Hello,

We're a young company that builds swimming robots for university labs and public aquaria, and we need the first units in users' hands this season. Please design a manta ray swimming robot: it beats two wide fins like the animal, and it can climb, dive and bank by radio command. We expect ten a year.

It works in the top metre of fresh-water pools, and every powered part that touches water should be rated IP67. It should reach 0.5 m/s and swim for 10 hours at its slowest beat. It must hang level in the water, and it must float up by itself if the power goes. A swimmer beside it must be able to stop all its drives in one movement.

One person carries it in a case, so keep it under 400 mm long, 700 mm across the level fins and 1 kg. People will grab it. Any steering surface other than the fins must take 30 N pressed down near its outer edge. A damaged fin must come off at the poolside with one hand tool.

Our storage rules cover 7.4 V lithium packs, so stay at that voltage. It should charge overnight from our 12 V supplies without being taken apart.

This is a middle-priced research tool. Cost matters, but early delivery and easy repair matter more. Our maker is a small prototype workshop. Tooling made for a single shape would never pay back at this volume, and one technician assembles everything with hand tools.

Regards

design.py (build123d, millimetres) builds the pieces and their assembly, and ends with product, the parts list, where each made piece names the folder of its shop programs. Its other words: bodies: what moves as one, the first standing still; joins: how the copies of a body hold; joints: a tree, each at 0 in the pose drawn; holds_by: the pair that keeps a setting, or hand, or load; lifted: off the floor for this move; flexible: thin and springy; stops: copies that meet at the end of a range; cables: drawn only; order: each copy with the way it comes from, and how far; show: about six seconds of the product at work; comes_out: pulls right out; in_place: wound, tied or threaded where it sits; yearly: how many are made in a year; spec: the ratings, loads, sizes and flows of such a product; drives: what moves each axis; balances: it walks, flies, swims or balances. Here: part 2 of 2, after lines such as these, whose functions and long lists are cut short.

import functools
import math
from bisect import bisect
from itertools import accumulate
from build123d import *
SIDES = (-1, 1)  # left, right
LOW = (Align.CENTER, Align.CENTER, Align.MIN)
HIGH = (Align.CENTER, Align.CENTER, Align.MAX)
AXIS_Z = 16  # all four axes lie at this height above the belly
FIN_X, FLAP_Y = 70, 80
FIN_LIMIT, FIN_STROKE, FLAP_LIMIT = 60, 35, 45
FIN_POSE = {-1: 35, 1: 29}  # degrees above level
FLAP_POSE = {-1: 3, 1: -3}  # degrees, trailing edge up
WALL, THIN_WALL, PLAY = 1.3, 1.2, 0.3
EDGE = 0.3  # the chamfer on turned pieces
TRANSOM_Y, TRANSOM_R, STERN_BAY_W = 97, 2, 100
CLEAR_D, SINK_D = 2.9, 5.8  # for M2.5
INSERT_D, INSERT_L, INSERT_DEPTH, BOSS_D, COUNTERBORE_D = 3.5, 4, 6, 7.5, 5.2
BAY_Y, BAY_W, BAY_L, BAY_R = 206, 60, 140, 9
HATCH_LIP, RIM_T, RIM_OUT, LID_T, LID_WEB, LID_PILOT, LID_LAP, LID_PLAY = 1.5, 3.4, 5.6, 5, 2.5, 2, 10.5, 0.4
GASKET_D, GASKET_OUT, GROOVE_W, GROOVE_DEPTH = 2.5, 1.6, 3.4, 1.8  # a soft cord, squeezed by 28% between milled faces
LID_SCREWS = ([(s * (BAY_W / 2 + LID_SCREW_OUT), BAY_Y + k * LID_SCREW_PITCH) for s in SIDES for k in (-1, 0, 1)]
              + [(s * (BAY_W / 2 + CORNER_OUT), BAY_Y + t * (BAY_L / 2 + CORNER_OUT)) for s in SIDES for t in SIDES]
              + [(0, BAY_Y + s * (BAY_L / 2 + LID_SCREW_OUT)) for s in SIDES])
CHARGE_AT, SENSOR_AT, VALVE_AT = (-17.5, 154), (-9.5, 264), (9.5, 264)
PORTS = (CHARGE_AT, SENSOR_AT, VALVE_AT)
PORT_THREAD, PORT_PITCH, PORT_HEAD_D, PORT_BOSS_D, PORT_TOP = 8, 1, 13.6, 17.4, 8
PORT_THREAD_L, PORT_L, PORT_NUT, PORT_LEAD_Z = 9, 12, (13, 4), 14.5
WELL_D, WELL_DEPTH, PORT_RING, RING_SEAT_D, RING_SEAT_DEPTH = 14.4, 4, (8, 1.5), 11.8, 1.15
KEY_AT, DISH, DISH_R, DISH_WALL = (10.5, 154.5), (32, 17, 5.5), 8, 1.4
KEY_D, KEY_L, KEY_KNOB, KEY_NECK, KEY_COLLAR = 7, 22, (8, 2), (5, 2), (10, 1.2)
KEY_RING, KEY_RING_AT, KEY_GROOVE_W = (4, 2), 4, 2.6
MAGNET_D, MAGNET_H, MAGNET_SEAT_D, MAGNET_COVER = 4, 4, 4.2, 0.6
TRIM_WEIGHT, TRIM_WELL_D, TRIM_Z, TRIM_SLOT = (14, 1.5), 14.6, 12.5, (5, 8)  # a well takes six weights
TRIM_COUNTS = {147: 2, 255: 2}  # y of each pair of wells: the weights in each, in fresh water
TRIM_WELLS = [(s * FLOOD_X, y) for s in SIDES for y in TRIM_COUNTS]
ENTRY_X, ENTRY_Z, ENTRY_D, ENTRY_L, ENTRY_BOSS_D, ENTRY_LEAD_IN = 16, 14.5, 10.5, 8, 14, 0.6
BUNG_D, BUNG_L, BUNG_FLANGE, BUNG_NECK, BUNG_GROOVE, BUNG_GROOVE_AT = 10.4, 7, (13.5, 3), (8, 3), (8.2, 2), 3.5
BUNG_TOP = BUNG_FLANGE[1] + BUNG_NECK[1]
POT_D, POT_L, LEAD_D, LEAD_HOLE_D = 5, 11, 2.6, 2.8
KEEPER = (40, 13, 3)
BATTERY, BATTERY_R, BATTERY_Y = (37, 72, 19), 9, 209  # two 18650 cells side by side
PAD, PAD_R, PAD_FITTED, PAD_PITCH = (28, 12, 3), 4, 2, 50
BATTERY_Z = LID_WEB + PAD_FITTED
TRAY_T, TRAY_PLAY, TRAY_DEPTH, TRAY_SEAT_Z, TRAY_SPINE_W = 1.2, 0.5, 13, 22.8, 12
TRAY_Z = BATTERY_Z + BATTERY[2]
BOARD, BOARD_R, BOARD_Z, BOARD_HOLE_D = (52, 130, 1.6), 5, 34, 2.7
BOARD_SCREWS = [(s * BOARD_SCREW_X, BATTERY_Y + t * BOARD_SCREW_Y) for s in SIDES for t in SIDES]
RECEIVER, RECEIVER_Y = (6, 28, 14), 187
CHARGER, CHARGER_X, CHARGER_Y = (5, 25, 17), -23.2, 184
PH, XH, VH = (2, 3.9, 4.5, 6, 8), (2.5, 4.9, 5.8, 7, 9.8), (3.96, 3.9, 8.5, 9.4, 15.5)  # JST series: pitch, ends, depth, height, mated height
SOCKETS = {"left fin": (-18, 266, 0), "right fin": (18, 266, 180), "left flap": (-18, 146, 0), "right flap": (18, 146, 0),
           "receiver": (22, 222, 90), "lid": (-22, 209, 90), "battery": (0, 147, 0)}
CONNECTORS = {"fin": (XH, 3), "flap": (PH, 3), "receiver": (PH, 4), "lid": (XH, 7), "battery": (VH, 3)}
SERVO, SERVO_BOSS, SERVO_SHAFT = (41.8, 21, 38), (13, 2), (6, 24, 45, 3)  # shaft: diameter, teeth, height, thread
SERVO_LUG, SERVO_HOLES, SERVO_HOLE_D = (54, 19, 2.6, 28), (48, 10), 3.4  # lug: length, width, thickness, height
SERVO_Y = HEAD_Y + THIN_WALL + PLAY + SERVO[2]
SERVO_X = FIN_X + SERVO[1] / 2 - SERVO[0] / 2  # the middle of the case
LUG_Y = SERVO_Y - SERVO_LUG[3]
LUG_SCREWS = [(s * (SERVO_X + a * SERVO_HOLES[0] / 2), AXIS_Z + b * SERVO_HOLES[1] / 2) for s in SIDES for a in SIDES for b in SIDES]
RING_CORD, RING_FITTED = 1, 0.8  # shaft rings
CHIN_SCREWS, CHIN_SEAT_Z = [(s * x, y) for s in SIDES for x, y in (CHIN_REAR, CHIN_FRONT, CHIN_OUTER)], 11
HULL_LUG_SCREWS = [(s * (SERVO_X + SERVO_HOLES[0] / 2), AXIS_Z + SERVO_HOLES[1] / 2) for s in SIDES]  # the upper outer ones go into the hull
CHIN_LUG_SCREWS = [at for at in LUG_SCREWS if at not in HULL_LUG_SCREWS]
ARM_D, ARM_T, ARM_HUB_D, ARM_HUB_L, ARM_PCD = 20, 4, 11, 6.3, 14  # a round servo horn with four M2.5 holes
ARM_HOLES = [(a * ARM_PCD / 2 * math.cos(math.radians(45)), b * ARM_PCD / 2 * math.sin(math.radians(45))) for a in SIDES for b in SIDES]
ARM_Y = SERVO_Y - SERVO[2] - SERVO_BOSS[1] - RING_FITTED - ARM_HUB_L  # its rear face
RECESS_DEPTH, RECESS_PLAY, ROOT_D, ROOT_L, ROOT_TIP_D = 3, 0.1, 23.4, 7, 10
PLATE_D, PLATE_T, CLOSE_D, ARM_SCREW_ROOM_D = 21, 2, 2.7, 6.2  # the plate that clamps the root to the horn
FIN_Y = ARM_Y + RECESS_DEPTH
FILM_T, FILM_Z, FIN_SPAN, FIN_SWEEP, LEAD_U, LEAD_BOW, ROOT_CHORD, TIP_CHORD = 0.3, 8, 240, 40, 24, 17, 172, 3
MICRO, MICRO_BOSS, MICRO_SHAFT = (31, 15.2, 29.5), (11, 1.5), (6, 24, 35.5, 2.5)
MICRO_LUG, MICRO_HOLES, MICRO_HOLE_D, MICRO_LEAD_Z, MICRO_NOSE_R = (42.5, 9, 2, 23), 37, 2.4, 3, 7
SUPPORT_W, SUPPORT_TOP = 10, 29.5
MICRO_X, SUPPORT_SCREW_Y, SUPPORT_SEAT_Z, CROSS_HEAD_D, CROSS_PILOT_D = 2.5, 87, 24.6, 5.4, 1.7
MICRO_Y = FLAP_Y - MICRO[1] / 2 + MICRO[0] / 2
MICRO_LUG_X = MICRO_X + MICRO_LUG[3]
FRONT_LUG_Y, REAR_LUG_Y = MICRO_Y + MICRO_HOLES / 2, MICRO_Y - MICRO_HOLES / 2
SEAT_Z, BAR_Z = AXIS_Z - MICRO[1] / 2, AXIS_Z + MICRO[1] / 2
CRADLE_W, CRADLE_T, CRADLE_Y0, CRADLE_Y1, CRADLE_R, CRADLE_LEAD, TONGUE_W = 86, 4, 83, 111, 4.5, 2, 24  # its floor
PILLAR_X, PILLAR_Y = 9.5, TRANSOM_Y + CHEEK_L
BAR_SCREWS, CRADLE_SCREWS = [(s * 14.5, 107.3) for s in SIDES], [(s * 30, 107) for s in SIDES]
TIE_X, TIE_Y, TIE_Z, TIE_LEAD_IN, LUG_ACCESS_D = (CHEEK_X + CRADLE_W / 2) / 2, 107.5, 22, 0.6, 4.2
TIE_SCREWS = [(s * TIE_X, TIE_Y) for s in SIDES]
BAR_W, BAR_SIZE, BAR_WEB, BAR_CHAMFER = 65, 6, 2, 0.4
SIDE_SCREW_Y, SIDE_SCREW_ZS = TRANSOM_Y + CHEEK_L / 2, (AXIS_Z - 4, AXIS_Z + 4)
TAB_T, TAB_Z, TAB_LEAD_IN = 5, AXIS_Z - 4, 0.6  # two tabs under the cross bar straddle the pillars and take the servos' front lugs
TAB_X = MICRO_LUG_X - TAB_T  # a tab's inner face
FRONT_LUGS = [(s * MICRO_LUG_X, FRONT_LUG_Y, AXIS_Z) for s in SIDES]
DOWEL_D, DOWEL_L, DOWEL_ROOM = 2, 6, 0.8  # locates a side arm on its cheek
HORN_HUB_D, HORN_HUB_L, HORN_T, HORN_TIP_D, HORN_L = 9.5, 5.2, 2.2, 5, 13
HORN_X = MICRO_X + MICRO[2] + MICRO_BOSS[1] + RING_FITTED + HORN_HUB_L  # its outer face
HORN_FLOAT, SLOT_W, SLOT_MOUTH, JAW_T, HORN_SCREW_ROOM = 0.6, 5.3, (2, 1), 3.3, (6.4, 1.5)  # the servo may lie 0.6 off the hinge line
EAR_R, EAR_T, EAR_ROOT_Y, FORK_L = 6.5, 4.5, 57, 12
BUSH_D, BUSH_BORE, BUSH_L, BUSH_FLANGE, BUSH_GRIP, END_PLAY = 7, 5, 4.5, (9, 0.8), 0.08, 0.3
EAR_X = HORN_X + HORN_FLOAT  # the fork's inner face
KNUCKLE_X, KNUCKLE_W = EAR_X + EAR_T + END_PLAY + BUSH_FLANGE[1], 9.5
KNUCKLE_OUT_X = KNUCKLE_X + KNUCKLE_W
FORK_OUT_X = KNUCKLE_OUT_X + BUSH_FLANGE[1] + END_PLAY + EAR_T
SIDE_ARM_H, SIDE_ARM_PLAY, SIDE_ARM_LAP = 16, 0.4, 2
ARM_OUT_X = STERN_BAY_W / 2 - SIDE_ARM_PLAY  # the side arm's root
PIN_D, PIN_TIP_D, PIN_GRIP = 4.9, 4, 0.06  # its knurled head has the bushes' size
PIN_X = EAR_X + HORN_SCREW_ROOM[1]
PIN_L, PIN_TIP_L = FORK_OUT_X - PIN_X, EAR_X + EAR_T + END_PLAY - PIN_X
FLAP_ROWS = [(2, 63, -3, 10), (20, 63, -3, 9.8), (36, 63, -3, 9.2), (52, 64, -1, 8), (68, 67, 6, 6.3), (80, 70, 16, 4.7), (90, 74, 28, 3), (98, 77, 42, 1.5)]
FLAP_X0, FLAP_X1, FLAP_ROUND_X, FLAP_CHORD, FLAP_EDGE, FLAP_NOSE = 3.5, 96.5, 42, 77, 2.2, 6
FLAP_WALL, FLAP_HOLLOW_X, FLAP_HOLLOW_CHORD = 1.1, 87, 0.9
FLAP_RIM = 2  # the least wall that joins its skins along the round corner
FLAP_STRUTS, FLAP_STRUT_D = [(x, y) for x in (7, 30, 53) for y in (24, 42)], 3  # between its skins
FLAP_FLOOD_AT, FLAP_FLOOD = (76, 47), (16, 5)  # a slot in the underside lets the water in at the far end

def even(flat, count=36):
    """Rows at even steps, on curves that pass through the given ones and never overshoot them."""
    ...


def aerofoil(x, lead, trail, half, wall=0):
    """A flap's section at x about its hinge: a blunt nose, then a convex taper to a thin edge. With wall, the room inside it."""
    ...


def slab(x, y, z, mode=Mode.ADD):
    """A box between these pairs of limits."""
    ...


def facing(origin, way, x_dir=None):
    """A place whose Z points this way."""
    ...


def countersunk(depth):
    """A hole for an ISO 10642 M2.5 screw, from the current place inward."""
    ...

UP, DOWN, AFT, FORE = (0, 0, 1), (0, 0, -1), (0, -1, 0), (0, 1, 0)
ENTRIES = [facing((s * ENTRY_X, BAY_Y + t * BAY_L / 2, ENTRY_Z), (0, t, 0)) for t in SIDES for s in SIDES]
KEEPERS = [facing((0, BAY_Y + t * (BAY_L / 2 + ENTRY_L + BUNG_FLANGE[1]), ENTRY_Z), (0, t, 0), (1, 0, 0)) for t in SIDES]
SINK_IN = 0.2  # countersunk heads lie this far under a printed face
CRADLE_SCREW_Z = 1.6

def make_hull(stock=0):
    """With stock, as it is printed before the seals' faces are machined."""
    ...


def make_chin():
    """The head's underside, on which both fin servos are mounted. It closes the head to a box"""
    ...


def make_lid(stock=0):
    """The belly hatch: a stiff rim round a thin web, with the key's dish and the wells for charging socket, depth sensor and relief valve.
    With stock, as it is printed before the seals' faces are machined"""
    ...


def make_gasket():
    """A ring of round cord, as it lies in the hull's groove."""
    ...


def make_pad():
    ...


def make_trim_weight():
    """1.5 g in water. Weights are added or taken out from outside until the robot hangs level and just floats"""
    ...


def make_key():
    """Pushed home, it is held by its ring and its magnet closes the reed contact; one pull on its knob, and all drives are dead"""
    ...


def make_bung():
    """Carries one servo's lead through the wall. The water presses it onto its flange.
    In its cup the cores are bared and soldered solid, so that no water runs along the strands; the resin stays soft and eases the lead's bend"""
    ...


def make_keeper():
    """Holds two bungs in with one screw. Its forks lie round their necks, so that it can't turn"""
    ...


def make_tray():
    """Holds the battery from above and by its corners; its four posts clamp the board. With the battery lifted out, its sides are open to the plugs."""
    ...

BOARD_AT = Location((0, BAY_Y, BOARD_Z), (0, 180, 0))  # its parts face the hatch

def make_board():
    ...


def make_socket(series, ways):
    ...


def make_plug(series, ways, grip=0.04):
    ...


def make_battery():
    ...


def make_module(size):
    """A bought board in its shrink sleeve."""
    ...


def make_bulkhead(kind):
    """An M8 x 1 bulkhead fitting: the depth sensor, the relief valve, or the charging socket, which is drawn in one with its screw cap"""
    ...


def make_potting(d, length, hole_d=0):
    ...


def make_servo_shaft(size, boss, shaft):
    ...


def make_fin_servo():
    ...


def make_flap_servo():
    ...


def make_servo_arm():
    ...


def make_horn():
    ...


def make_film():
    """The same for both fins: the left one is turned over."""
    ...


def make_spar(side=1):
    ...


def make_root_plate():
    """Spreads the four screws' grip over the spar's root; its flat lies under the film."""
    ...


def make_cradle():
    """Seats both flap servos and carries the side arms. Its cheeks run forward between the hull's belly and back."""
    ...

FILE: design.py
def make_cross_bar():
    """Keeps both flap servos down in the cradle; its web lies under the hull's back, and its tabs are tapped for their front lugs."""
    with BuildPart() as bar:
        slab((-BAR_W / 2, BAR_W / 2), (TRANSOM_Y - BAR_SIZE, CRADLE_Y1), (BAR_Z, BAR_Z + BAR_WEB))
        slab((-BAR_W / 2, BAR_W / 2), (TRANSOM_Y - BAR_SIZE, TRANSOM_Y), (BAR_Z, BAR_Z + BAR_SIZE))
        chamfer(bar.edges().group_by(Axis.Z)[-1], BAR_CHAMFER)
        for side in SIDES:
            slab((side * TAB_X, side * MICRO_LUG_X), (PILLAR_Y, CRADLE_Y1), (TAB_Z, BAR_Z))
        chamfer(bar.edges().group_by(Axis.Z)[0], TAB_LEAD_IN)
        with Locations(*BAR_SCREWS):
            Hole(CLEAR_D / 2)
        with Locations(*[facing(at, (s, 0, 0)) for s, at in zip(SIDES, FRONT_LUGS)]):
            Hole(1, TAB_T)
    return bar.part


def make_support():
    """Its waist stands between the flap servos, its top lies over them, and its cross head takes their rear lugs."""
    crest, front, shelf = FLAP_Y - 2, TRANSOM_Y - BAR_SIZE - PLAY, SUPPORT_SEAT_Z + 2.5
    with BuildPart() as support:
        with BuildSketch(Plane.YZ) as profile:
            Polygon((front, SEAT_Z), (front, shelf), (crest + 5, shelf), (crest + 4, SUPPORT_TOP), (crest - 3, SUPPORT_TOP),
                    (REAR_LUG_Y - 2, AXIS_Z), (crest - 3, SEAT_Z), align=None)
            fillet(profile.vertices().group_by(Axis.Y)[-1], 2.5)
        extrude(amount=SUPPORT_W / 2, both=True)
        for side in SIDES:
            with BuildSketch(Plane.YZ.offset(side * (MICRO_X - PLAY / 2))):
                with Locations((MICRO_Y, AXIS_Z)):
                    RectangleRounded(MICRO[0] + 2 * PLAY, MICRO[1] + 2 * PLAY, MICRO_NOSE_R)
                with Locations((FLAP_Y, BAR_Z + PLAY)):
                    Rectangle(MICRO[0], BAR_Z, align=(Align.MIN, Align.MAX))
                with Locations((FLAP_Y, AXIS_Z)):
                    Rectangle(MICRO[1] + 2 * PLAY, AXIS_Z, align=(Align.CENTER, Align.MAX))
            extrude(amount=side * SUPPORT_W, mode=Mode.SUBTRACT)
        with Locations(facing((0, REAR_LUG_Y, AXIS_Z), (1, 0, 0))):
            Cylinder(CROSS_HEAD_D / 2, 2 * MICRO_LUG_X)
        with Locations(*[facing((s * MICRO_LUG_X, REAR_LUG_Y, AXIS_Z), (s, 0, 0)) for s in SIDES]):
            Hole(CROSS_PILOT_D / 2, 9)
        with Locations((0, SUPPORT_SCREW_Y, shelf)):
            CounterBoreHole(CLEAR_D / 2, COUNTERBORE_D / 2, shelf - SUPPORT_SEAT_Z)
    return support.part


def make_side_arm(side=1):
    """Reaches back from the cradle to the knuckle that carries the flap."""
    z, root, front, neck = (AXIS_Z - SIDE_ARM_H / 2, AXIS_Z + SIDE_ARM_H / 2), CRADLE_W / 2, PILLAR_Y + SIDE_ARM_LAP, FLAP_Y + EAR_R
    with BuildPart() as arm:
        with BuildSketch(Plane.YZ):
            with Locations((FLAP_Y, AXIS_Z)):
                Circle(EAR_R)
            Polygon((FLAP_Y, AXIS_Z - EAR_R), (TRANSOM_Y, z[0]), (front, z[0]), (front, z[1]), (TRANSOM_Y, z[1]), (FLAP_Y, AXIS_Z + EAR_R), align=None)
        extrude(amount=KNUCKLE_OUT_X)
        with BuildSketch():
            Polygon((KNUCKLE_X, FLAP_Y - 2 * EAR_R), (KNUCKLE_OUT_X, FLAP_Y - 2 * EAR_R), (KNUCKLE_OUT_X, neck), (ARM_OUT_X, TRANSOM_Y - PLAY), (ARM_OUT_X, front),
                    (root, front), (root, neck + KNUCKLE_X - root), (KNUCKLE_X, neck), align=None)
        extrude(amount=2 * AXIS_Z, mode=Mode.INTERSECT)
        with Locations(facing((KNUCKLE_OUT_X, FLAP_Y, AXIS_Z), (1, 0, 0))):
            Hole(BUSH_D / 2)
        with Locations(*[facing((ARM_OUT_X - SINK_IN, SIDE_SCREW_Y, at), (1, 0, 0)) for at in SIDE_SCREW_ZS]):
            countersunk(ARM_OUT_X - CRADLE_W / 2)
        with Locations(DOWELS[1]):
            Cylinder(DOWEL_D / 2, DOWEL_L / 2 + DOWEL_ROOM, align=LOW, mode=Mode.SUBTRACT)
            with Locations((0, 0, DOWEL_L / 2 + DOWEL_ROOM)):  # the drill's point
                Cone(DOWEL_D / 2, 0, 0.3 * DOWEL_D, align=LOW, mode=Mode.SUBTRACT)
        if side < 0:
            mirror(about=Plane.YZ, mode=Mode.REPLACE)
    return arm.part


def make_bush():
    """One is pressed into each end of the knuckle's reamed bore; the flanges take the fork's thrust"""
    with BuildPart() as bush:
        Cylinder((BUSH_D + BUSH_GRIP) / 2, BUSH_L, align=LOW)
        chamfer(bush.edges().sort_by(Axis.Z)[-1], EDGE)
        Cylinder(BUSH_FLANGE[0] / 2, BUSH_FLANGE[1], align=HIGH)
        Hole(BUSH_BORE / 2)
    return bush.part


def make_pin():
    """Pressed into both ears of the flap's fork, its head knurled; its journal runs in the bushes."""
    tip, journal, head = (PIN_TIP_D + PIN_GRIP) / 2, PIN_D / 2, (BUSH_BORE + PIN_GRIP) / 2
    with BuildPart() as pin:
        with BuildSketch(Plane.XZ):
            Polygon((0, 0), (tip - EDGE, 0), (tip, EDGE), (tip, PIN_TIP_L), (journal, PIN_TIP_L + journal - tip), (journal, PIN_L - EAR_T),
                    (head, PIN_L - EAR_T + EDGE), (head, PIN_L), (0, PIN_L), align=None)
        revolve(axis=Axis.Z)
    return pin.part


def flap_plan(inset=0):
    """A flap from above, about its hinge, with the round corner drawn in by inset."""
    with BuildSketch(Plane((0, -FLAP_Y, 0))) as plan:
        with Locations((FLAP_ROUND_X, FLAP_CHORD + 1)):
            Ellipse(FLAP_X1 - FLAP_ROUND_X - inset, FLAP_CHORD + 1 - inset)
        Rectangle(FLAP_ROUND_X, 2 * FLAP_Y, align=Align.MIN)
        Rectangle(2 * FLAP_X0, 4 * FLAP_Y, mode=Mode.SUBTRACT)
    return plan.sketch


def make_flap(side=1):
    """Built about its hinge."""
    rows, root, (flare_l, flare) = even(FLAP_ROWS, 20), FLAP_Y - EAR_ROOT_Y, SLOT_MOUTH
    ear_plane = Plane((EAR_X, 0, 0), x_dir=AFT, z_dir=(1, 0, 0))
    with BuildPart() as framing:  # the round corner's rim, the solid nose behind the fork, and the struts
        extrude(flap_plan(-FLAP_RIM) - flap_plan(FLAP_RIM), 12, both=True)
        slab((EAR_X - JAW_T, FORK_OUT_X), (-root, 0), (-12, 12))
        with Locations(*[(x, y - FLAP_Y) for x, y in FLAP_STRUTS]):
            Cylinder(FLAP_STRUT_D / 2, 24)
    with BuildPart() as flap:
        add(Solid.make_loft([aerofoil(*row) for row in rows]))
        extrude(flap_plan(), 15, both=True, mode=Mode.INTERSECT)
        add(Solid.make_loft([aerofoil(*row, FLAP_WALL) for row in rows if row[0] < FLAP_HOLLOW_X]) - framing.part, mode=Mode.SUBTRACT)
        with BuildSketch(Plane((0, -FLAP_Y, 0))), Locations(FLAP_FLOOD_AT):
            SlotOverall(*FLAP_FLOOD, rotation=90)
        extrude(amount=-12, mode=Mode.SUBTRACT)
        # The fork
        with BuildSketch(ear_plane):
            Circle(EAR_R)
            Rectangle(root - 1, 2 * EAR_R, align=(Align.MIN, Align.CENTER))
        extrude(amount=FORK_OUT_X - EAR_X)
        slab((EAR_X + EAR_T, FORK_OUT_X - EAR_T), (-FORK_L, 2 * EAR_R), (-12, 12), Mode.SUBTRACT)
        with Locations(facing((FORK_OUT_X, 0, 0), (1, 0, 0))):
            CounterBoreHole(PIN_TIP_D / 2, BUSH_BORE / 2, EAR_T + 1, FORK_OUT_X - EAR_X)
        with Locations(ear_plane):
            Cylinder(HORN_SCREW_ROOM[0] / 2, HORN_SCREW_ROOM[1], align=LOW, mode=Mode.SUBTRACT)
        # The jaws either side of the horn's tip
        with BuildSketch(ear_plane):
            with Locations((HORN_L - flare_l, 0)):
                Rectangle(root - 1 - HORN_L + flare_l, 2 * EAR_R, align=(Align.MIN, Align.CENTER))
            edge = [(HORN_L - flare_l, -SLOT_W / 2 - flare), (HORN_L, -SLOT_W / 2), (HORN_L + HORN_TIP_D / 2 + 2 * HORN_FLOAT, -SLOT_W / 2)]
            Polygon(*edge, *[(r, -w) for r, w in edge[::-1]], align=None, mode=Mode.SUBTRACT)
        extrude(amount=-JAW_T)
        if side < 0:
            mirror(about=Plane.YZ, mode=Mode.REPLACE)
    return flap.part


# ---------------------------------------------------------------- standard parts

def make_screw(d, length, head_d, head_h):
    with BuildPart() as screw:
        Cylinder(head_d / 2, head_h, align=LOW)
        fillet(screw.edges().sort_by(Axis.Z)[-1], 0.3)
        Cylinder(d / 2, length, align=HIGH)
        with BuildSketch(Plane.XY.offset(head_h)):
            RegularPolygon(0.4 * d, 6, major_radius=False)
        extrude(amount=-head_h / 2, mode=Mode.SUBTRACT)
    return screw.part


def make_button_screw(length):
    with BuildPart() as screw:
        with BuildSketch(Plane.XZ):
            with BuildLine():
                Polyline((0.95, 1.4), (0, 1.4), (0, -length), (1.25, -length), (1.25, 0), (2.35, 0), (2.35, 0.25))
                RadiusArc((2.35, 0.25), (0.95, 1.4), -2.8)
            make_face()
        revolve(axis=Axis.Z)
        with BuildSketch(Plane.XY.offset(1.4)):
            RegularPolygon(0.75, 6, major_radius=False)
        extrude(amount=-1, mode=Mode.SUBTRACT)
    return screw.part


def make_countersunk_screw(length):
    with BuildPart() as screw:
        Cone(1.25, 2.8, 1.55, align=HIGH)
        Cylinder(1.25, length, align=HIGH)
        with BuildSketch():
            RegularPolygon(0.75, 6, major_radius=False)
        extrude(amount=-1, mode=Mode.SUBTRACT)
    return screw.part


def make_insert():
    with BuildPart() as insert:
        Cylinder(INSERT_D / 2, INSERT_L, align=HIGH)
        Hole(1.25)
    return insert.part


def make_nut(thread_d, flats, height):
    with BuildPart() as nut:
        with BuildSketch():
            RegularPolygon(flats / 2, 6, major_radius=False)
            Circle(thread_d / 2, mode=Mode.SUBTRACT)
        extrude(amount=height)
    return nut.part


def make_ring(bore, cord):
    with BuildPart() as ring:
        Torus((bore + cord) / 2, cord / 2)
    return ring.part


def make_dowel():
    with BuildPart() as dowel:
        Cylinder(DOWEL_D / 2, DOWEL_L, align=LOW)
        chamfer(dowel.edges().filter_by(GeomType.CIRCLE), 0.2)
    return dowel.part


def make_magnet():
    with BuildPart() as magnet:
        Cylinder(MAGNET_D / 2, MAGNET_H, align=LOW)
    return magnet.part


# ---------------------------------------------------------------- places

INSERT_ROWS = (LID_SCREWS, LID_T), (CHIN_SCREWS, AXIS_Z), (BOARD_SCREWS, BOARD_Z), (TRIM_WELLS, TRIM_Z), (TIE_SCREWS, TIE_Z)
INSERTS = [facing((x, y, z), DOWN) for places, z in INSERT_ROWS for x, y in places] + KEEPERS
TRIM_STACKS = [[facing((x, y, TRIM_Z - k * TRIM_WEIGHT[1]), DOWN) for k in range(TRIM_COUNTS[y])] for x, y in TRIM_WELLS]
KEY = Location((*KEY_AT, DISH[2]))
DOWELS = {s: facing((s * CRADLE_W / 2, SIDE_SCREW_Y, AXIS_Z), (s, 0, 0)) for s in SIDES}
BUNGS = [place * Pos(0, 0, ENTRY_L) for place in ENTRIES]
FIN_SERVO = {s: facing((s * FIN_X, SERVO_Y, AXIS_Z), AFT, (s, 0, 0)) for s in SIDES}
FIN_SHAFT = {s: FIN_SERVO[s] * Rot(0, 0, s * FIN_POSE[s]) for s in SIDES}
FIN = {s: Location((s * FIN_X, FIN_Y, AXIS_Z), (0, -s * FIN_POSE[s], 0)) for s in SIDES}
PLATE = {s: FIN[s] * facing((0, -ROOT_L, 0), AFT, (1, 0, 0)) for s in SIDES}
BUSHES = [facing((s * x, FLAP_Y, AXIS_Z), (s * way, 0, 0)) for s in SIDES for x, way in ((KNUCKLE_X, 1), (KNUCKLE_OUT_X, -1))]
FLAP_SERVO = {s: facing((s * MICRO_X, FLAP_Y, AXIS_Z), (s, 0, 0), AFT) for s in SIDES}
FLAP_SHAFT = {s: FLAP_SERVO[s] * Rot(0, 0, -s * FLAP_POSE[s]) for s in SIDES}
FLAP = {s: Location((0, FLAP_Y, AXIS_Z), (-FLAP_POSE[s], 0, 0)) for s in SIDES}
SOCKET = {name: facing((x, y, BOARD_Z - BOARD[2]), DOWN, (-1, 0, 0)) * Rot(0, 0, turn) for name, (x, y, turn) in SOCKETS.items()}
RECEIVER_AT = (BATTERY[0] / 2 + TRAY_PLAY + TRAY_T + RECEIVER[0] / 2, RECEIVER_Y, TRAY_Z - RECEIVER[2] / 2)
CHARGER_AT = (CHARGER_X, CHARGER_Y, LID_WEB + CHARGER[2] / 2)

if __name__ == "__main__":
    fin_servo, fin_shaft, servo_arm = make_fin_servo(), make_servo_shaft(SERVO, SERVO_BOSS, SERVO_SHAFT), make_servo_arm()
    flap_servo, flap_shaft, horn = make_flap_servo(), make_servo_shaft(MICRO, MICRO_BOSS, MICRO_SHAFT), make_horn()
    bush, pin, dowel, insert, potting = make_bush(), make_pin(), make_dowel(), make_insert(), make_potting(POT_D, POT_L, LEAD_D)
    bung, keeper, pad, film, trim_weight = make_bung(), make_keeper(), make_pad(), make_film(), make_trim_weight()
    root_plate, button_6, button_10 = make_root_plate(), make_button_screw(6), make_button_screw(10)
    socket, plug = ({kind: make(*size) for kind, size in CONNECTORS.items()} for make in (make_socket, make_plug))
    shaft_ring, port_ring, port_nut = make_ring(SERVO_SHAFT[0], RING_CORD), make_ring(*PORT_RING), make_nut(PORT_THREAD, *PORT_NUT)
    sunk_8, sunk_10, sunk_12, sunk_25 = (make_countersunk_screw(length) for length in (8, 10, 12, 25))
    cap_8, cap_10, cap_16, cap_20 = (make_screw(2.5, length, 4.5, 2.5) for length in (8, 10, 16, 20))
    arm_screw, lug_screw = make_screw(3, 6, 5.5, 3), make_screw(2.9, 9.5, 5.6, 2.4)
    front_screw, rear_screw = make_screw(2, 6, 3.8, 2), make_screw(2.2, 9.5, 4.2, 1.8)
    assembly = Compound(children=[
        Location() * make_hull(),  # Hull-1
        Location() * make_chin(),  # Chin-1
        Location() * make_lid(),  # Lid-1
        Location((0, 0, LID_T + GROOVE_DEPTH / 2)) * make_gasket(),  # Gasket-1
        *[place * insert for place in INSERTS],  # Insert
        *[facing((x, y, SINK_IN), DOWN) * sunk_10 for x, y in LID_SCREWS],  # Lid screw
        *[facing((x, y, CHIN_SEAT_Z), DOWN) * cap_10 for x, y in CHIN_SCREWS],  # Chin screw
        *[place * bung for place in BUNGS],  # Bung
        *[place * Pos(0, 0, -BUNG_GROOVE_AT) * port_ring for place in BUNGS],  # Bung O-ring
        *[place * Pos(0, 0, BUNG_TOP) * potting for place in BUNGS],  # Cable seal
        *[place * keeper for place in KEEPERS],  # Keeper
        *[place * Pos(0, 0, KEEPER[2]) * cap_8 for place in KEEPERS],  # Keeper screw
        *[place * trim_weight for stack in TRIM_STACKS for place in stack],  # Trim weight
        *[stack[-1] * Pos(0, 0, TRIM_WEIGHT[1]) * cap_16 for stack in TRIM_STACKS],  # Trim screw
        KEY * make_key(),  # Magnet key-1
        KEY * Pos(0, 0, KEY_RING_AT) * make_ring(*KEY_RING),  # Key O-ring-1
        KEY * Pos(0, 0, KEY_L - MAGNET_COVER - MAGNET_H) * make_magnet(),  # Magnet-1
        KEY * Pos(0, 0, KEY_L) * make_potting(MAGNET_SEAT_D, MAGNET_COVER),  # Magnet seal-1
        Location((*CHARGE_AT, WELL_DEPTH)) * make_bulkhead("socket"),  # Charging socket-1
        Location((*SENSOR_AT, WELL_DEPTH)) * make_bulkhead("sensor"),  # Depth sensor-1
        Location((*VALVE_AT, WELL_DEPTH)) * make_bulkhead("valve"),  # Relief valve-1
        *[Location((*at, WELL_DEPTH + RING_SEAT_DEPTH / 2)) * port_ring for at in PORTS],  # Port O-ring
        *[Location((*at, PORT_TOP)) * port_nut for at in PORTS],  # Port nut
        *[Location((0, BATTERY_Y + s * PAD_PITCH / 2, LID_WEB)) * pad for s in SIDES],  # Battery pad
        Location((0, BATTERY_Y, BATTERY_Z)) * make_battery(),  # Battery-1
        Location() * make_tray(),  # Tray-1
        Location(RECEIVER_AT) * make_module(RECEIVER),  # Receiver-1
        Location(CHARGER_AT) * make_module(CHARGER),  # Charger-1
        *[facing((x, y, TRAY_SEAT_Z), DOWN) * cap_16 for x, y in BOARD_SCREWS],  # Tray screw
        BOARD_AT * make_board(),  # Controller board-1
        *[SOCKET[name] * socket["fin"] for name in ("left fin", "right fin")],  # Socket
        *[SOCKET[name] * plug["fin"] for name in ("left fin", "right fin")],  # Plug
        *[SOCKET[name] * socket["flap"] for name in ("left flap", "right flap")],  # Flap socket

        *[SOCKET[name] * plug["flap"] for name in ("left flap", "right flap")],  # Flap plug
        SOCKET["receiver"] * socket["receiver"],  # Receiver socket-1
        SOCKET["receiver"] * plug["receiver"],  # Receiver plug-1
        SOCKET["lid"] * socket["lid"],  # Lid socket-1
        SOCKET["lid"] * plug["lid"],  # Lid plug-1
        SOCKET["battery"] * socket["battery"],  # Battery socket-1
        SOCKET["battery"] * plug["battery"],  # Battery plug-1
        *[FIN_SERVO[s] * fin_servo for s in SIDES],  # Fin servo
        *[FIN_SHAFT[s] * fin_shaft for s in SIDES],  # Fin servo shaft
        *[facing((x, LUG_Y - SERVO_LUG[2], z), AFT) * lug_screw for x, z in CHIN_LUG_SCREWS + HULL_LUG_SCREWS],  # Fin lug screw
        *[FIN_SHAFT[s] * Pos(0, 0, SERVO[2] + SERVO_BOSS[1] + RING_FITTED / 2) * shaft_ring for s in SIDES],  # Fin O-ring
        *[FIN_SHAFT[s] * servo_arm for s in SIDES],  # Servo arm
        *[FIN_SHAFT[s] * Pos(0, 0, SERVO_Y - ARM_Y) * arm_screw for s in SIDES],  # Arm screw
        FIN[-1] * make_spar(-1),  # Left spar-1
        FIN[1] * make_spar(1),  # Right spar-1
        FIN[-1] * Pos(0, 0, FILM_Z + FILM_T) * Rot(0, 180, 0) * film,  # Left film-1
        FIN[1] * Pos(0, 0, FILM_Z) * film,  # Right film-1
        *[PLATE[s] * root_plate for s in SIDES],  # Root plate
        *[PLATE[s] * Pos(*at, PLATE_T) * button_10 for s in SIDES for at in ARM_HOLES],  # Spar screw
        Location() * make_cradle(),  # Cradle-1
        *[facing((x, y, CRADLE_SCREW_Z), DOWN) * sunk_8 for x, y in CRADLE_SCREWS],  # Cradle screw
        *[facing((x, y, CRADLE_SCREW_Z), DOWN) * sunk_25 for x, y in TIE_SCREWS],  # Tie screw
        Location() * make_support(),  # Centre support-1
        Location((0, SUPPORT_SCREW_Y, SUPPORT_SEAT_Z)) * cap_20,  # Support screw-1
        Location() * make_cross_bar(),  # Cross bar-1
        *[Location((x, y, BAR_Z + BAR_WEB)) * cap_8 for x, y in BAR_SCREWS],  # Bar screw
        *[FLAP_SERVO[s] * flap_servo for s in SIDES],  # Flap servo
        *[FLAP_SHAFT[s] * flap_shaft for s in SIDES],  # Flap servo shaft
        *[facing(at, (s, 0, 0)) * Pos(0, 0, MICRO_LUG[2]) * front_screw for s, at in zip(SIDES, FRONT_LUGS)],  # Front lug screw
        *[facing((s * (MICRO_LUG_X + MICRO_LUG[2]), REAR_LUG_Y, AXIS_Z), (s, 0, 0)) * rear_screw for s in SIDES],  # Rear lug screw
        *[FLAP_SHAFT[s] * Pos(0, 0, MICRO[2] + MICRO_BOSS[1] + RING_FITTED / 2) * shaft_ring for s in SIDES],  # Flap O-ring
        *[FLAP_SHAFT[s] * horn for s in SIDES],  # Flap horn
        *[FLAP_SHAFT[s] * Pos(0, 0, HORN_X - MICRO_X) * button_6 for s in SIDES],  # Horn screw
        FLAP[-1] * make_flap(-1),  # Left flap-1
        FLAP[1] * make_flap(1),  # Right flap-1
        Location() * make_side_arm(-1),  # Left side arm-1
        Location() * make_side_arm(1),  # Right side arm-1
        *[DOWELS[s] * Pos(0, 0, -DOWEL_L / 2) * dowel for s in SIDES],  # Side arm dowel
        *[facing((s * (ARM_OUT_X - SINK_IN), SIDE_SCREW_Y, z), (s, 0, 0)) * sunk_12 for s in SIDES for z in SIDE_SCREW_ZS],  # Side arm screw
        *[place * bush for place in BUSHES],  # Bush
        *[FLAP_SHAFT[s] * Pos(0, 0, PIN_X - MICRO_X) * pin for s in SIDES],  # Pivot pin
    ])


# ---------------------------------------------------------------- product

def copies(name, first, last=None):
    return [f"{name}-{k}" for k in (range(first, last + 1) if last else range(1, first + 1))]


def put(names, way=None, travel=25):
    names = [names] if isinstance(names, str) else names
    return {"put": names, "from": list(way), "travel": travel} if way else {"put": names}


def made(name, material, finish):
    return {name: {"folder": name.lower().replace(" ", "_"), "material": material, "finish": finish}}


def stainless(size):
    return {"bought": size, "material": "stainless steel 316", "finish": "stainless steel"}


def thread(male, d, pitch, start, end):
    return {"male": male, "d": d, "pitch": pitch, "from": list(start), "to": list(end)}


def lead(d, finish, *points):
    return {"d": d, "finish": finish, "through": [["hull", list(at), list(way)] for at, way in points]}


def plug_end(name, dx=0, dy=0):
    x, y, _ = SOCKETS[name]
    series, _ = CONNECTORS[name.split()[-1]]
    return (x + dx, y + dy, BOARD_Z - BOARD[2] - series[4]), UP


def charger_wire(k, colour):
    """With a loop beside the battery, long enough to lay the lid by the hull while it is plugged in."""
    x, y, loop = CHARGER_X + 1.3 * k, SOCKETS["lid"][1] + (k - 2) * XH[0], 246
    return lead(1, f"{colour} rubber", ((x, CHARGER_Y + CHARGER[1] / 2, 4.5), FORE), ((x, loop, 4.5), FORE), ((x, loop + 3.5, 8), UP), ((x, loop, 11.5), AFT),
                ((x, y + 6, 11.5), AFT), plug_end("lid", dy=(k - 2) * XH[0]))


def sensor_lead():
    """Like the charger's wires, it has a loop beside the battery."""
    x, (at_x, at_y), loop = CHARGER_X - 3, SENSOR_AT, 203
    return lead(2, "grey rubber", ((at_x - 3.2, at_y, PORT_LEAD_Z), (-1, 0, 0)), ((x, 253, PORT_LEAD_Z), AFT), ((x, loop + 20, 8.5), AFT), ((x, loop + 6, 8.5), AFT),
                ((x, loop, 13), UP), ((x, loop + 5, 16.5), FORE), plug_end("lid", dy=1.5 * XH[0]))


def battery_wire(k, d, colour):
    x, z = k * VH[0], BATTERY_Z + 4
    return lead(d, f"{colour} rubber", ((x, BATTERY_Y - BATTERY[1] / 2, z), AFT), ((0.6 * x, KEY_AT[1], z), AFT), plug_end("battery", dx=x))


def receiver_wire(k, colour):
    x, z = RECEIVER_AT[0], RECEIVER_AT[2] - 1.5 * k
    return lead(1, f"{colour} rubber", ((x, RECEIVER_Y + RECEIVER[1] / 2, z), FORE), ((x, SOCKETS["receiver"][1] - 7 + k, z), FORE), plug_end("receiver", dy=k * PH[0]))


def through_bung(s, t):
    """From the water into the dry bay, at its rear (-1) or front (1) wall."""
    return [((s * ENTRY_X, BAY_Y + t * (BAY_L / 2 + out), ENTRY_Z), (0, -t, 0)) for out in (ENTRY_L + BUNG_TOP, 0)]


def fin_lead(s):
    """With a loop in the head that lets the chin come off."""
    y, z = SERVO_Y - MICRO_LEAD_Z, ENTRY_Z + 1 + 2 * s
    return lead(LEAD_D, "black rubber", ((s * (SERVO_X - SERVO[0] / 2 - 1.5), y, AXIS_Z), (-s, 0, 0)), ((-s * 8, y, z), (-s, 0, 0)), ((-s * 17, y - 9, z), AFT),
                ((-s * 8, y - 18, z), (s, 0, 0)), ((s * 6, y - 18, z), (s, 0, 0)), ((s * ENTRY_X, y - 28, z), AFT), *through_bung(s, 1), plug_end(f"{HAND[s]} fin"))


def flap_lead(s):
    """With a loop in the flank that lets the tail be drawn out."""
    x = s * (MICRO_X + MICRO_LEAD_Z)
    return lead(LEAD_D, "black rubber", ((x, MICRO_Y + MICRO[0] / 2 + 1.5, AXIS_Z), FORE), ((x, 108, AXIS_Z), FORE), ((s * 15, 117, 20), (s, 0, 0)),
                ((s * 43, 117, 20), (s, 0, 0)), ((s * 53, 127, 19), FORE), ((s * 45, 135, 17), (-s, 0, 0)), ((s * 37, 126, ENTRY_Z), AFT),
                ((s * 26, 114.5, ENTRY_Z), (-s, 0, 0)), *through_bung(s, -1), plug_end(f"{HAND[s]} flap"))


def trim_steps():
    number = iter(range(1, 1 + sum(map(len, TRIM_STACKS))))
    return [*[put(f"Trim weight-{next(number)}", DOWN) for stack in TRIM_STACKS for _ in stack], put(copies("Trim screw", len(TRIM_WELLS)), DOWN, 30)]


def bung_steps(k, path):
    return [{"group": f"bung {k}", "steps": [put(f"Bung-{k}"), put(f"Bung O-ring-{k}", (0, 1 if k < 3 else -1, 0)), {"put": [f"Cable seal-{k}"], "in_place": "poured"}]},
            {"put": [f"@bung {k}"], "path": path}]


def spar_screws(s):
    return copies("Spar screw", len(ARM_HOLES) * (NUMBER[s] - 1) + 1, len(ARM_HOLES) * NUMBER[s])


def fin_steps(s):
    """The fin is clamped to its horn on the bench; one screw then holds it on the spline."""
    k, name = NUMBER[s], HAND[s].title()
    return [{"group": f"{HAND[s]} fin", "steps": [put(f"{name} spar-1"), put(f"Servo arm-{k}", FORE), put(f"Root plate-{k}", AFT, 50), put(spar_screws(s), AFT, 50), put(f"{name} film-1", UP)]},
            put(f"Fin O-ring-{k}", AFT), {"put": [f"@{HAND[s]} fin"], "path": [[0, -4.6, 0], [25 * s, 0, 0]]}, put(f"Arm screw-{k}", AFT)]


def flap_steps(s):
    """Flap and side arm are pinned together on the bench, and go onto the dowel and the horn's tip as one."""
    k, name, out = NUMBER[s], HAND[s].title(), (s, 0, 0)
    return [put(f"Side arm dowel-{k}", out), put(f"Flap O-ring-{k}", out), put(f"Flap horn-{k}", out), put(f"Horn screw-{k}", out),
            {"group": f"{HAND[s]} arm", "steps": [put(f"{name} side arm-1"), put(f"Bush-{2 * k - 1}", (-s, 0, 0)), put(f"Bush-{2 * k}", out),
                                                  put(f"{name} flap-1", AFT), put(f"Pivot pin-{k}", out)]},
            put(f"@{HAND[s]} arm", out, 50), put(copies("Side arm screw", 2 * k - 1, 2 * k), out)]


def swim(fins, left_flap, right_flap, seconds=0.3):
    return {"move": {"left fin": fins - FIN_POSE[-1], "right fin": fins - FIN_POSE[1],
                     "left flap": left_flap - FLAP_POSE[-1], "right flap": right_flap - FLAP_POSE[1]}, "seconds": seconds}


HAND, NUMBER = {-1: "left", 1: "right"}, {-1: 1, 1: 2}
FIN_SERVO_NAME = "waterproof servo HS-5646WP, 7.4 V 2 A, 1.27 N m, metal gears, two ball bearings, potentiometer, IP67"
FLAP_SERVO_NAME = "waterproof micro servo HS-5086WP, 6 V 1 A, 0.35 N m, metal gears, ball bearing, potentiometer, IP67"
PORT_MALE = [thread(True, PORT_THREAD, PORT_PITCH, (0, 0, RING_SEAT_DEPTH), (0, 0, PORT_THREAD_L))]
PLUGS, HEADERS = ([*copies(part.title(), 2), *copies(f"Flap {part}", 2), *(f"{name} {part}-1" for name in ("Receiver", "Lid", "Battery"))] for part in ("plug", "socket"))
KEY_PARTS = ["Magnet key-1", "Key O-ring-1", "Magnet-1", "Magnet seal-1"]

product = {
    "name": "Manta ray swimming robot",
    "yearly": 10,
    "pieces": {
        **made("Hull", "PA12", "#141518 paint"),
        **made("Chin", "PA12", "#141518 paint"),
        **made("Lid", "PA12", "#141518 paint"),
        **made("Left flap", "PA12", "#141518 paint"),
        **made("Right flap", "PA12", "#141518 paint"),
        **made("Left side arm", "PA12", "black plastic"),
        **made("Right side arm", "PA12", "black plastic"),
        **made("Centre support", "PA12", "black plastic"),
        **made("Tray", "PA12", "light grey plastic"),
        **made("Keeper", "PA12", "black plastic"),
        **made("Bung", "PVC", "dark grey plastic"),
        **made("Left spar", "ABS", "black plastic"),
        **made("Right spar", "ABS", "black plastic"),
        "Left film": {"folder": "film", "material": "PVC", "finish": "#141518 plastic", "flexible": True},
        "Right film": {"folder": "film", "material": "PVC", "finish": "#141518 plastic", "flexible": True},
        **made("Cradle", "aluminium 6061-T6", "dark grey anodised aluminium"),
        **made("Cross bar", "aluminium 6061-T6", "aluminium"),
        **made("Bush", "acetal (POM)", "black plastic"),
        **made("Battery pad", "foam", "dark grey foam"),
        **made("Trim weight", "stainless steel 316", "stainless steel"),
        **made("Magnet key", "PVC", "red plastic"),
        **made("Controller board", "FR4", "green"),
        **made("Root plate", "aluminium 5052-H32", "black anodised aluminium"),
        **made("Pivot pin", "stainless steel 316", "stainless steel"),
        "Fin servo": {"bought": FIN_SERVO_NAME, "finish": "#1f9ad6 plastic", "material": "PA6-GF30", "grams": 58.5},
        "Fin servo shaft": {"bought": FIN_SERVO_NAME, "finish": "stainless steel", "material": "stainless steel 316", "grams": 2.5,
                            "threads": [thread(False, SERVO_SHAFT[3], 0.5, (0, 0, SERVO_SHAFT[2]), (0, 0, SERVO_SHAFT[2] - 7))]},
        "Flap servo": {"bought": FLAP_SERVO_NAME, "finish": "#1f9ad6 plastic", "material": "PA6-GF30", "grams": 27},
        "Flap servo shaft": {"bought": FLAP_SERVO_NAME, "finish": "stainless steel", "material": "stainless steel 316", "grams": 1.5,
                             "threads": [thread(False, MICRO_SHAFT[3], 0.45, (0, 0, MICRO_SHAFT[2]), (0, 0, MICRO_SHAFT[2] - 7))]},
        "Servo arm": {"bought": f"round aluminium servo horn {ARM_D} mm, 24 teeth, four M2.5 holes on {ARM_PCD} mm", "finish": "dark grey anodised aluminium", "material": "aluminium 6061-T6", "grams": 3.4,
                      "threads": [thread(False, 2.5, 0.45, (*at, SERVO_Y - ARM_Y), (*at, SERVO_Y - ARM_Y - ARM_T)) for at in ARM_HOLES]},
        "Flap horn": {"bought": "nylon servo horn, 24 teeth", "finish": "white plastic", "material": "PA6-GF30", "grams": 0.6},
        "Battery": {"bought": "lithium-ion battery pack 2S 7.4 V 3500 mAh, 8 A, with protection circuit, balancer and thermistor", "finish": "#2b3f73 plastic", "grams": 100},
        "Receiver": {"bought": "radio receiver module 170 MHz, 3.3 V 20 mA, serial port, with helical aerial", "finish": "dark grey plastic", "grams": 4},
        "Charger": {"bought": "lithium charger module TP5100 for two cells, 12 V in, set to 8.4 V 0.5 A out, with thermistor input", "finish": "green plastic", "grams": 3},
        "Depth sensor": {"bought": "pressure sensor 2 bar, 3.3 V 2 mA, I2C, M8x1 bulkhead", "finish": "stainless steel", "material": "stainless steel 316", "grams": 5, "threads": PORT_MALE},
        "Charging socket": {"bought": "sealed charging socket 2-pole 12 V 3 A IP68 with screw cap, M8x1 bulkhead", "finish": "black plastic", "material": "PBT-GF30", "grams": 3, "threads": PORT_MALE},
        "Relief valve": {"bought": "pressure relief valve, opens at 0.2 bar, its core unscrews for charging and for a vacuum test, M8x1 bulkhead",
                         "finish": "black plastic", "material": "PBT-GF30", "grams": 2, "threads": PORT_MALE},
        "Socket": {"bought": "JST XH header B3B-XH-A, 3 A", "finish": "white plastic", "grams": 0.3},
        "Plug": {"bought": "JST XH plug XHP-3, 3 A", "finish": "white plastic", "grams": 0.3},
        "Flap socket": {"bought": "JST PH header B3B-PH-K, 2 A", "finish": "white plastic", "grams": 0.2},
        "Flap plug": {"bought": "JST PH plug PHR-3, 2 A", "finish": "white plastic", "grams": 0.2},
        "Receiver socket": {"bought": "JST PH header B4B-PH-K, 2 A", "finish": "white plastic", "grams": 0.2},
        "Receiver plug": {"bought": "JST PH plug PHR-4, 2 A", "finish": "white plastic", "grams": 0.2},
        "Lid socket": {"bought": "JST XH header B7B-XH-A, 3 A", "finish": "white plastic", "grams": 0.7},
        "Lid plug": {"bought": "JST XH plug XHP-7, 3 A", "finish": "white plastic", "grams": 0.7},
        "Battery socket": {"bought": "JST VH header B3P-VH-B, 10 A", "finish": "white plastic", "grams": 1.2},
        "Battery plug": {"bought": "JST VH plug VHR-3N, 10 A", "finish": "white plastic", "grams": 1.2},
        "Cable seal": {"bought": "flexible polyurethane potting resin for cables", "finish": "black plastic", "material": "polyurethane", "grams": 0.2},
        "Magnet seal": {"bought": "epoxy coating resin", "finish": "black plastic", "material": "epoxy", "grams": 0.01},
        "Magnet": {"bought": f"MAGNET {MAGNET_D}x{MAGNET_H}"},
        "Fin O-ring": {"bought": f"ORING {SERVO_SHAFT[0]}x{RING_CORD}", "material": "rubber NBR"},
        "Flap O-ring": {"bought": f"ORING {MICRO_SHAFT[0]}x{RING_CORD}", "material": "rubber NBR"},
        "Port O-ring": {"bought": f"ORING {PORT_RING[0]}x{PORT_RING[1]}", "material": "rubber NBR"},
        "Bung O-ring": {"bought": f"ORING {PORT_RING[0]}x{PORT_RING[1]}", "material": "rubber NBR"},
        "Key O-ring": {"bought": f"ORING {KEY_RING[0]}x{KEY_RING[1]}", "material": "rubber NBR"},
        "Gasket": {"bought": f"silicone sealing cord {GASKET_D} mm, 50 Shore A, vulcanised into a ring", "finish": "#b5482f rubber", "material": "silicone", "grams": 2.2},
        "Insert": {"bought": f"INSERT M2.5x{INSERT_L}"},
        "Side arm dowel": stainless(f"ISO2338 {DOWEL_D}x{DOWEL_L}"),
        "Port nut": stainless(f"ISO4035 M{PORT_THREAD}x{PORT_PITCH}"),
        "Lid screw": stainless("ISO10642 M2.5x10"),
        "Cradle screw": stainless("ISO10642 M2.5x8"),
        "Tie screw": stainless("ISO10642 M2.5x25"),
        "Side arm screw": stainless("ISO10642 M2.5x12"),
        "Chin screw": stainless("ISO4762 M2.5x10"),
        "Tray screw": stainless("ISO4762 M2.5x16"),
        "Trim screw": stainless("ISO4762 M2.5x16"),
        "Support screw": stainless("ISO4762 M2.5x20"),
        "Bar screw": stainless("ISO4762 M2.5x8"),
        "Keeper screw": stainless("ISO4762 M2.5x8"),
        "Spar screw": {**stainless("ISO7380 M2.5x10"), "finish": "blackened steel"},
        "Horn screw": stainless("ISO7380 M2.5x6"),
        "Arm screw": stainless("ISO4762 M3x6"),
        "Front lug screw": stainless("ISO4762 M2x6"),
        "Fin lug screw": stainless("TAPPING 2.9x9.5"),
        "Rear lug screw": stainless("TAPPING 2.2x9.5"),
    },
    "bodies": {
        "hull": ["Hull-1"],
        **{f"{HAND[s]} fin": [f"{HAND[s].title()} spar-1", f"{HAND[s].title()} film-1", *spar_screws(s),
                              *(f"{name}-{NUMBER[s]}" for name in ("Fin servo shaft", "Servo arm", "Arm screw", "Root plate", "Fin O-ring"))] for s in SIDES},
        **{f"{HAND[s]} flap": [f"{HAND[s].title()} flap-1", *(f"{name}-{NUMBER[s]}" for name in ("Flap servo shaft", "Flap horn", "Horn screw", "Pivot pin", "Flap O-ring"))] for s in SIDES},
        "key": KEY_PARTS,
    },
    "joins": [
        # The inserts are knurled and set in with heat
        *[[name, "Hull-1", "press"] for name in copies("Insert", len(INSERTS))], *[[name, "Cradle-1", "press"] for name in copies("Side arm dowel", 2)],
        *[[seal, name, "glue"] for seal, name in zip(copies("Cable seal", len(BUNGS)), copies("Bung", len(BUNGS)))],
        *[[f"{HAND[s].title()} film-1", f"{HAND[s].title()} spar-1", "glue"] for s in SIDES],
        *[[name, f"{HAND[s].title()} side arm-1", "press"] for s in SIDES for name in copies("Bush", 2 * NUMBER[s] - 1, 2 * NUMBER[s])],
        *[[f"Pivot pin-{NUMBER[s]}", f"{HAND[s].title()} flap-1", "press"] for s in SIDES],
        *[[header, "Controller board-1", "solder"] for header in HEADERS],
        *[[plug, header, "press"] for plug, header in zip(PLUGS, HEADERS)],  # they hold by their contacts and a latch
        ["Magnet-1", "Magnet key-1", "glue"], ["Magnet seal-1", "Magnet key-1", "glue"],
        ["Receiver-1", "Tray-1", "glue"], *[[name, "Lid-1", "glue"] for name in ("Charger-1", *copies("Battery pad", 2))],
    ],
    # Screws into metal go in with a thread locker that suits plastics; it also keeps the water out of the cradle's threads.
    "joints": [
        *[{"name": f"{HAND[s]} fin", "type": "hinge", "on": "hull", "moves": f"{HAND[s]} fin", "at": [s * FIN_X, ARM_Y + ARM_HUB_L, AXIS_Z], "axis": [0, -s, 0],
           "range": [-FIN_LIMIT - FIN_POSE[s], FIN_LIMIT - FIN_POSE[s]]} for s in SIDES],
        *[{"name": f"{HAND[s]} flap", "type": "hinge", "on": "hull", "moves": f"{HAND[s]} flap", "at": [s * (KNUCKLE_X + KNUCKLE_W / 2), FLAP_Y, AXIS_Z], "axis": [-1, 0, 0],
           "range": [-FLAP_LIMIT - FLAP_POSE[s], FLAP_LIMIT - FLAP_POSE[s]]} for s in SIDES],
        {"name": "key", "type": "slide", "on": "hull", "moves": "key", "at": [*KEY_AT, DISH[2]], "axis": list(DOWN), "range": [0, DISH[2] + KEY_L],
         "comes_out": True, "lifted": True, "holds_by": ["Key O-ring-1", "Lid-1"]},
    ],
    "stops": [{"joint": "key", "at": 0, "between": ["Magnet key-1", "Lid-1"]}],
    "drives": [  # peak is the stall torque; a hobby servo bears half of it for good
        *[{"joint": f"{HAND[s]} fin", "by": [f"Fin servo-{NUMBER[s]}", f"Fin servo shaft-{NUMBER[s]}"], "rated": 0.64, "peak": 1.27, "speed": 330, "brake": False} for s in SIDES],
        *[{"joint": f"{HAND[s]} flap", "by": [f"Flap servo-{NUMBER[s]}", f"Flap servo shaft-{NUMBER[s]}"], "rated": 0.18, "peak": 0.35, "speed": 400, "brake": False} for s in SIDES],
    ],
    "balances": True,
    # Rails: pack 7.4 V, 6 A peak, through fuse F1 and transistor Q1; 6 V 2 A from converter U3; 3.3 V 0.1 A from regulator U2.
    # Fin servos: 7.4 V, 2 A each, through fuses F3 and F4; pulses from U1 at J1 and J2, by their own leads through the front bungs.
    # U1 reads their currents at shunts R14 and R15, and lets a jammed fin go limp.
    # Flap servos: 6 V, 1 A each, through fuses F5 and F6; pulses from U1 at J3 and J4, by their own leads through the rear bungs.
    # Encoders and motor drivers are inside the servos; there are no brakes, and no cable crosses a joint.
    # Receiver: 3.3 V, serial port at J5. Depth sensor: 3.3 V, I2C at the lid's plug J6; the inertial unit U4 on the board shares the bus.
    # Battery with its thermistor at J7. Charging: 12 V from the socket to the charger, both on the lid; 8.4 V 0.5 A from there at J6, through fuse F2.
    # Stop: with the magnet key pulled, reed contact SW1 opens and Q1 cuts every rail, and the robot floats up.
    "cables": [
        *[fin_lead(s) for s in SIDES],
        *[flap_lead(s) for s in SIDES],
        *[battery_wire(k, d, colour) for k, d, colour in ((1, 2, "red"), (0, 1, "white"), (-1, 2, "black"))],
        *[receiver_wire(k, colour) for k, colour in ((-1.5, "black"), (-0.5, "red"), (0.5, "yellow"), (1.5, "green"))],
        *[charger_wire(k, colour) for k, colour in ((-1, "red"), (0, "white"), (1, "black"))],
        lead(2.4, "black rubber", ((CHARGE_AT[0], CHARGE_AT[1] + 3.2, PORT_LEAD_Z), (-1, 1, 0)), ((CHARGER_X, CHARGER_Y - CHARGER[1] / 2, PORT_LEAD_Z), FORE)),
        sensor_lead(),
    ],
    "order": [
        put("Hull-1"), put(copies("Insert", len(INSERTS) - 4), DOWN, 45),
        # The tie screws' inserts come in through the transom; the iron's tip reaches them through the screws' holes in the belly
        {"put": copies("Insert", len(INSERTS) - 3, len(INSERTS) - 2), "path": [[0, 0, -8], [0, -30, 0]]},
        put(f"Insert-{len(INSERTS) - 1}", AFT, 45), {"put": [f"Insert-{len(INSERTS)}"], "path": [[0, 20, 0], [0, 0, -30]]},
        {"group": "head", "steps": [put("Chin-1"), *[put([f"Fin servo-{k}", f"Fin servo shaft-{k}"], UP) for k in (1, 2)], put(copies("Fin lug screw", len(CHIN_LUG_SCREWS)), AFT)]},
        {"group": "tail", "steps": [
            put("Cradle-1"), *[put([f"Flap servo-{k}", f"Flap servo shaft-{k}"], UP) for k in (1, 2)], put("Centre support-1", AFT, 30), put("Support screw-1", UP),
            put("Cross bar-1", UP), put(copies("Bar screw", 2), UP),
            *[put([f"Front lug screw-{NUMBER[s]}", f"Rear lug screw-{NUMBER[s]}"], (s, 0, 0)) for s in SIDES], *flap_steps(-1), *flap_steps(1)]},
        # Head and tail lie finished beside the hull while the bungs are potted on their leads and pushed in, plug first
        *bung_steps(1, [[0, -55, 0]]), *bung_steps(2, [[0, -55, 0]]), put("Keeper-1", AFT, 45), put("Keeper screw-1", AFT, 50),
        *bung_steps(3, [[0, 22, 0], [0, 0, -30]]), *bung_steps(4, [[0, 22, 0], [0, 0, -30]]),
        *[{"put": [name], "path": [[0, 20, 0], [0, 0, -30]]} for name in ("Keeper-2", "Keeper screw-2")],
        put("@head", DOWN, 30), put(copies("Fin lug screw", len(CHIN_LUG_SCREWS) + 1, len(LUG_SCREWS)), AFT), put(copies("Chin screw", len(CHIN_SCREWS)), DOWN),
        put("@tail", AFT, 35), put(copies("Cradle screw", 2), DOWN), put(copies("Tie screw", 2), DOWN, 30),
        {"group": "board", "steps": [put("Controller board-1"), put(HEADERS, DOWN)]}, put("@board", DOWN, 40),
        {"group": "tray", "steps": [put("Tray-1"), put("Receiver-1", (1, 0, 0))]}, put("@tray", DOWN, 40), put(copies("Tray screw", 4), DOWN, 45),
        {"group": "lid", "steps": [put("Lid-1"), put(copies("Port O-ring", len(PORTS)), DOWN), put(["Charging socket-1", "Depth sensor-1", "Relief valve-1"], DOWN),
                                   put(copies("Port nut", len(PORTS)), UP), put(["Charger-1", *copies("Battery pad", 2)], UP)]},
        # The plugs go in while the tray is empty and the lid lies beside the hull
        put("Gasket-1", DOWN), put(PLUGS[:-1], DOWN, 35), put("Battery-1", DOWN, 30), put("Battery plug-1", DOWN, 35),
        put("@lid", DOWN, 35), put(copies("Lid screw", len(LID_SCREWS)), DOWN),
        *fin_steps(-1), *fin_steps(1), *trim_steps(),
        {"group": "key", "steps": [put("Magnet key-1"), put("Magnet-1", UP), {"put": ["Magnet seal-1"], "in_place": "poured"}, put("Key O-ring-1", UP)]}, put("@key", DOWN, 30),
    ],
    "show": [
        swim(0, 0, 0, 0.4), swim(-FIN_STROKE, 0, 0), swim(0, 0, 0), swim(FIN_STROKE, 0, 0), swim(0, 0, 0), swim(-FIN_STROKE, 0, 0), swim(0, 0, 0),
        swim(FIN_STROKE, 20, 20), swim(0, 35, 35), swim(-FIN_STROKE, 35, 35), swim(0, 0, 0), swim(FIN_STROKE, -35, -35), swim(0, -35, -35),
        swim(-FIN_STROKE, 0, -35), swim(0, 35, -35), swim(FIN_STROKE, 35, -35), swim(0, 20, -20), swim(-FIN_STROKE, 0, 0), swim(0, 0, 0),
        {"move": {f"{HAND[s]} {link}": 0 for s in SIDES for link in ("fin", "flap")}, "seconds": 0.4},
    ],
    # The IP number is the servos': with their gear cases packed with grease it swims in the top metre of a pool, and is rinsed and dried after each swim.
    "spec": {"size": [None, 350, None], "grams": 700, "volts": 7.4, "ip": 67, "run_hours": 10,
             "loads": [*[{"joint": f"{HAND[s]} {link}", "newton_metres": stall} for s in SIDES for link, stall in (("fin", 1.27), ("flap", 0.35))],
                       *[{"on": f"{HAND[s].title()} flap-1", "newtons": 30, "way": list(DOWN), "at": [s * 88, 68, AXIS_Z]} for s in SIDES]]},
}
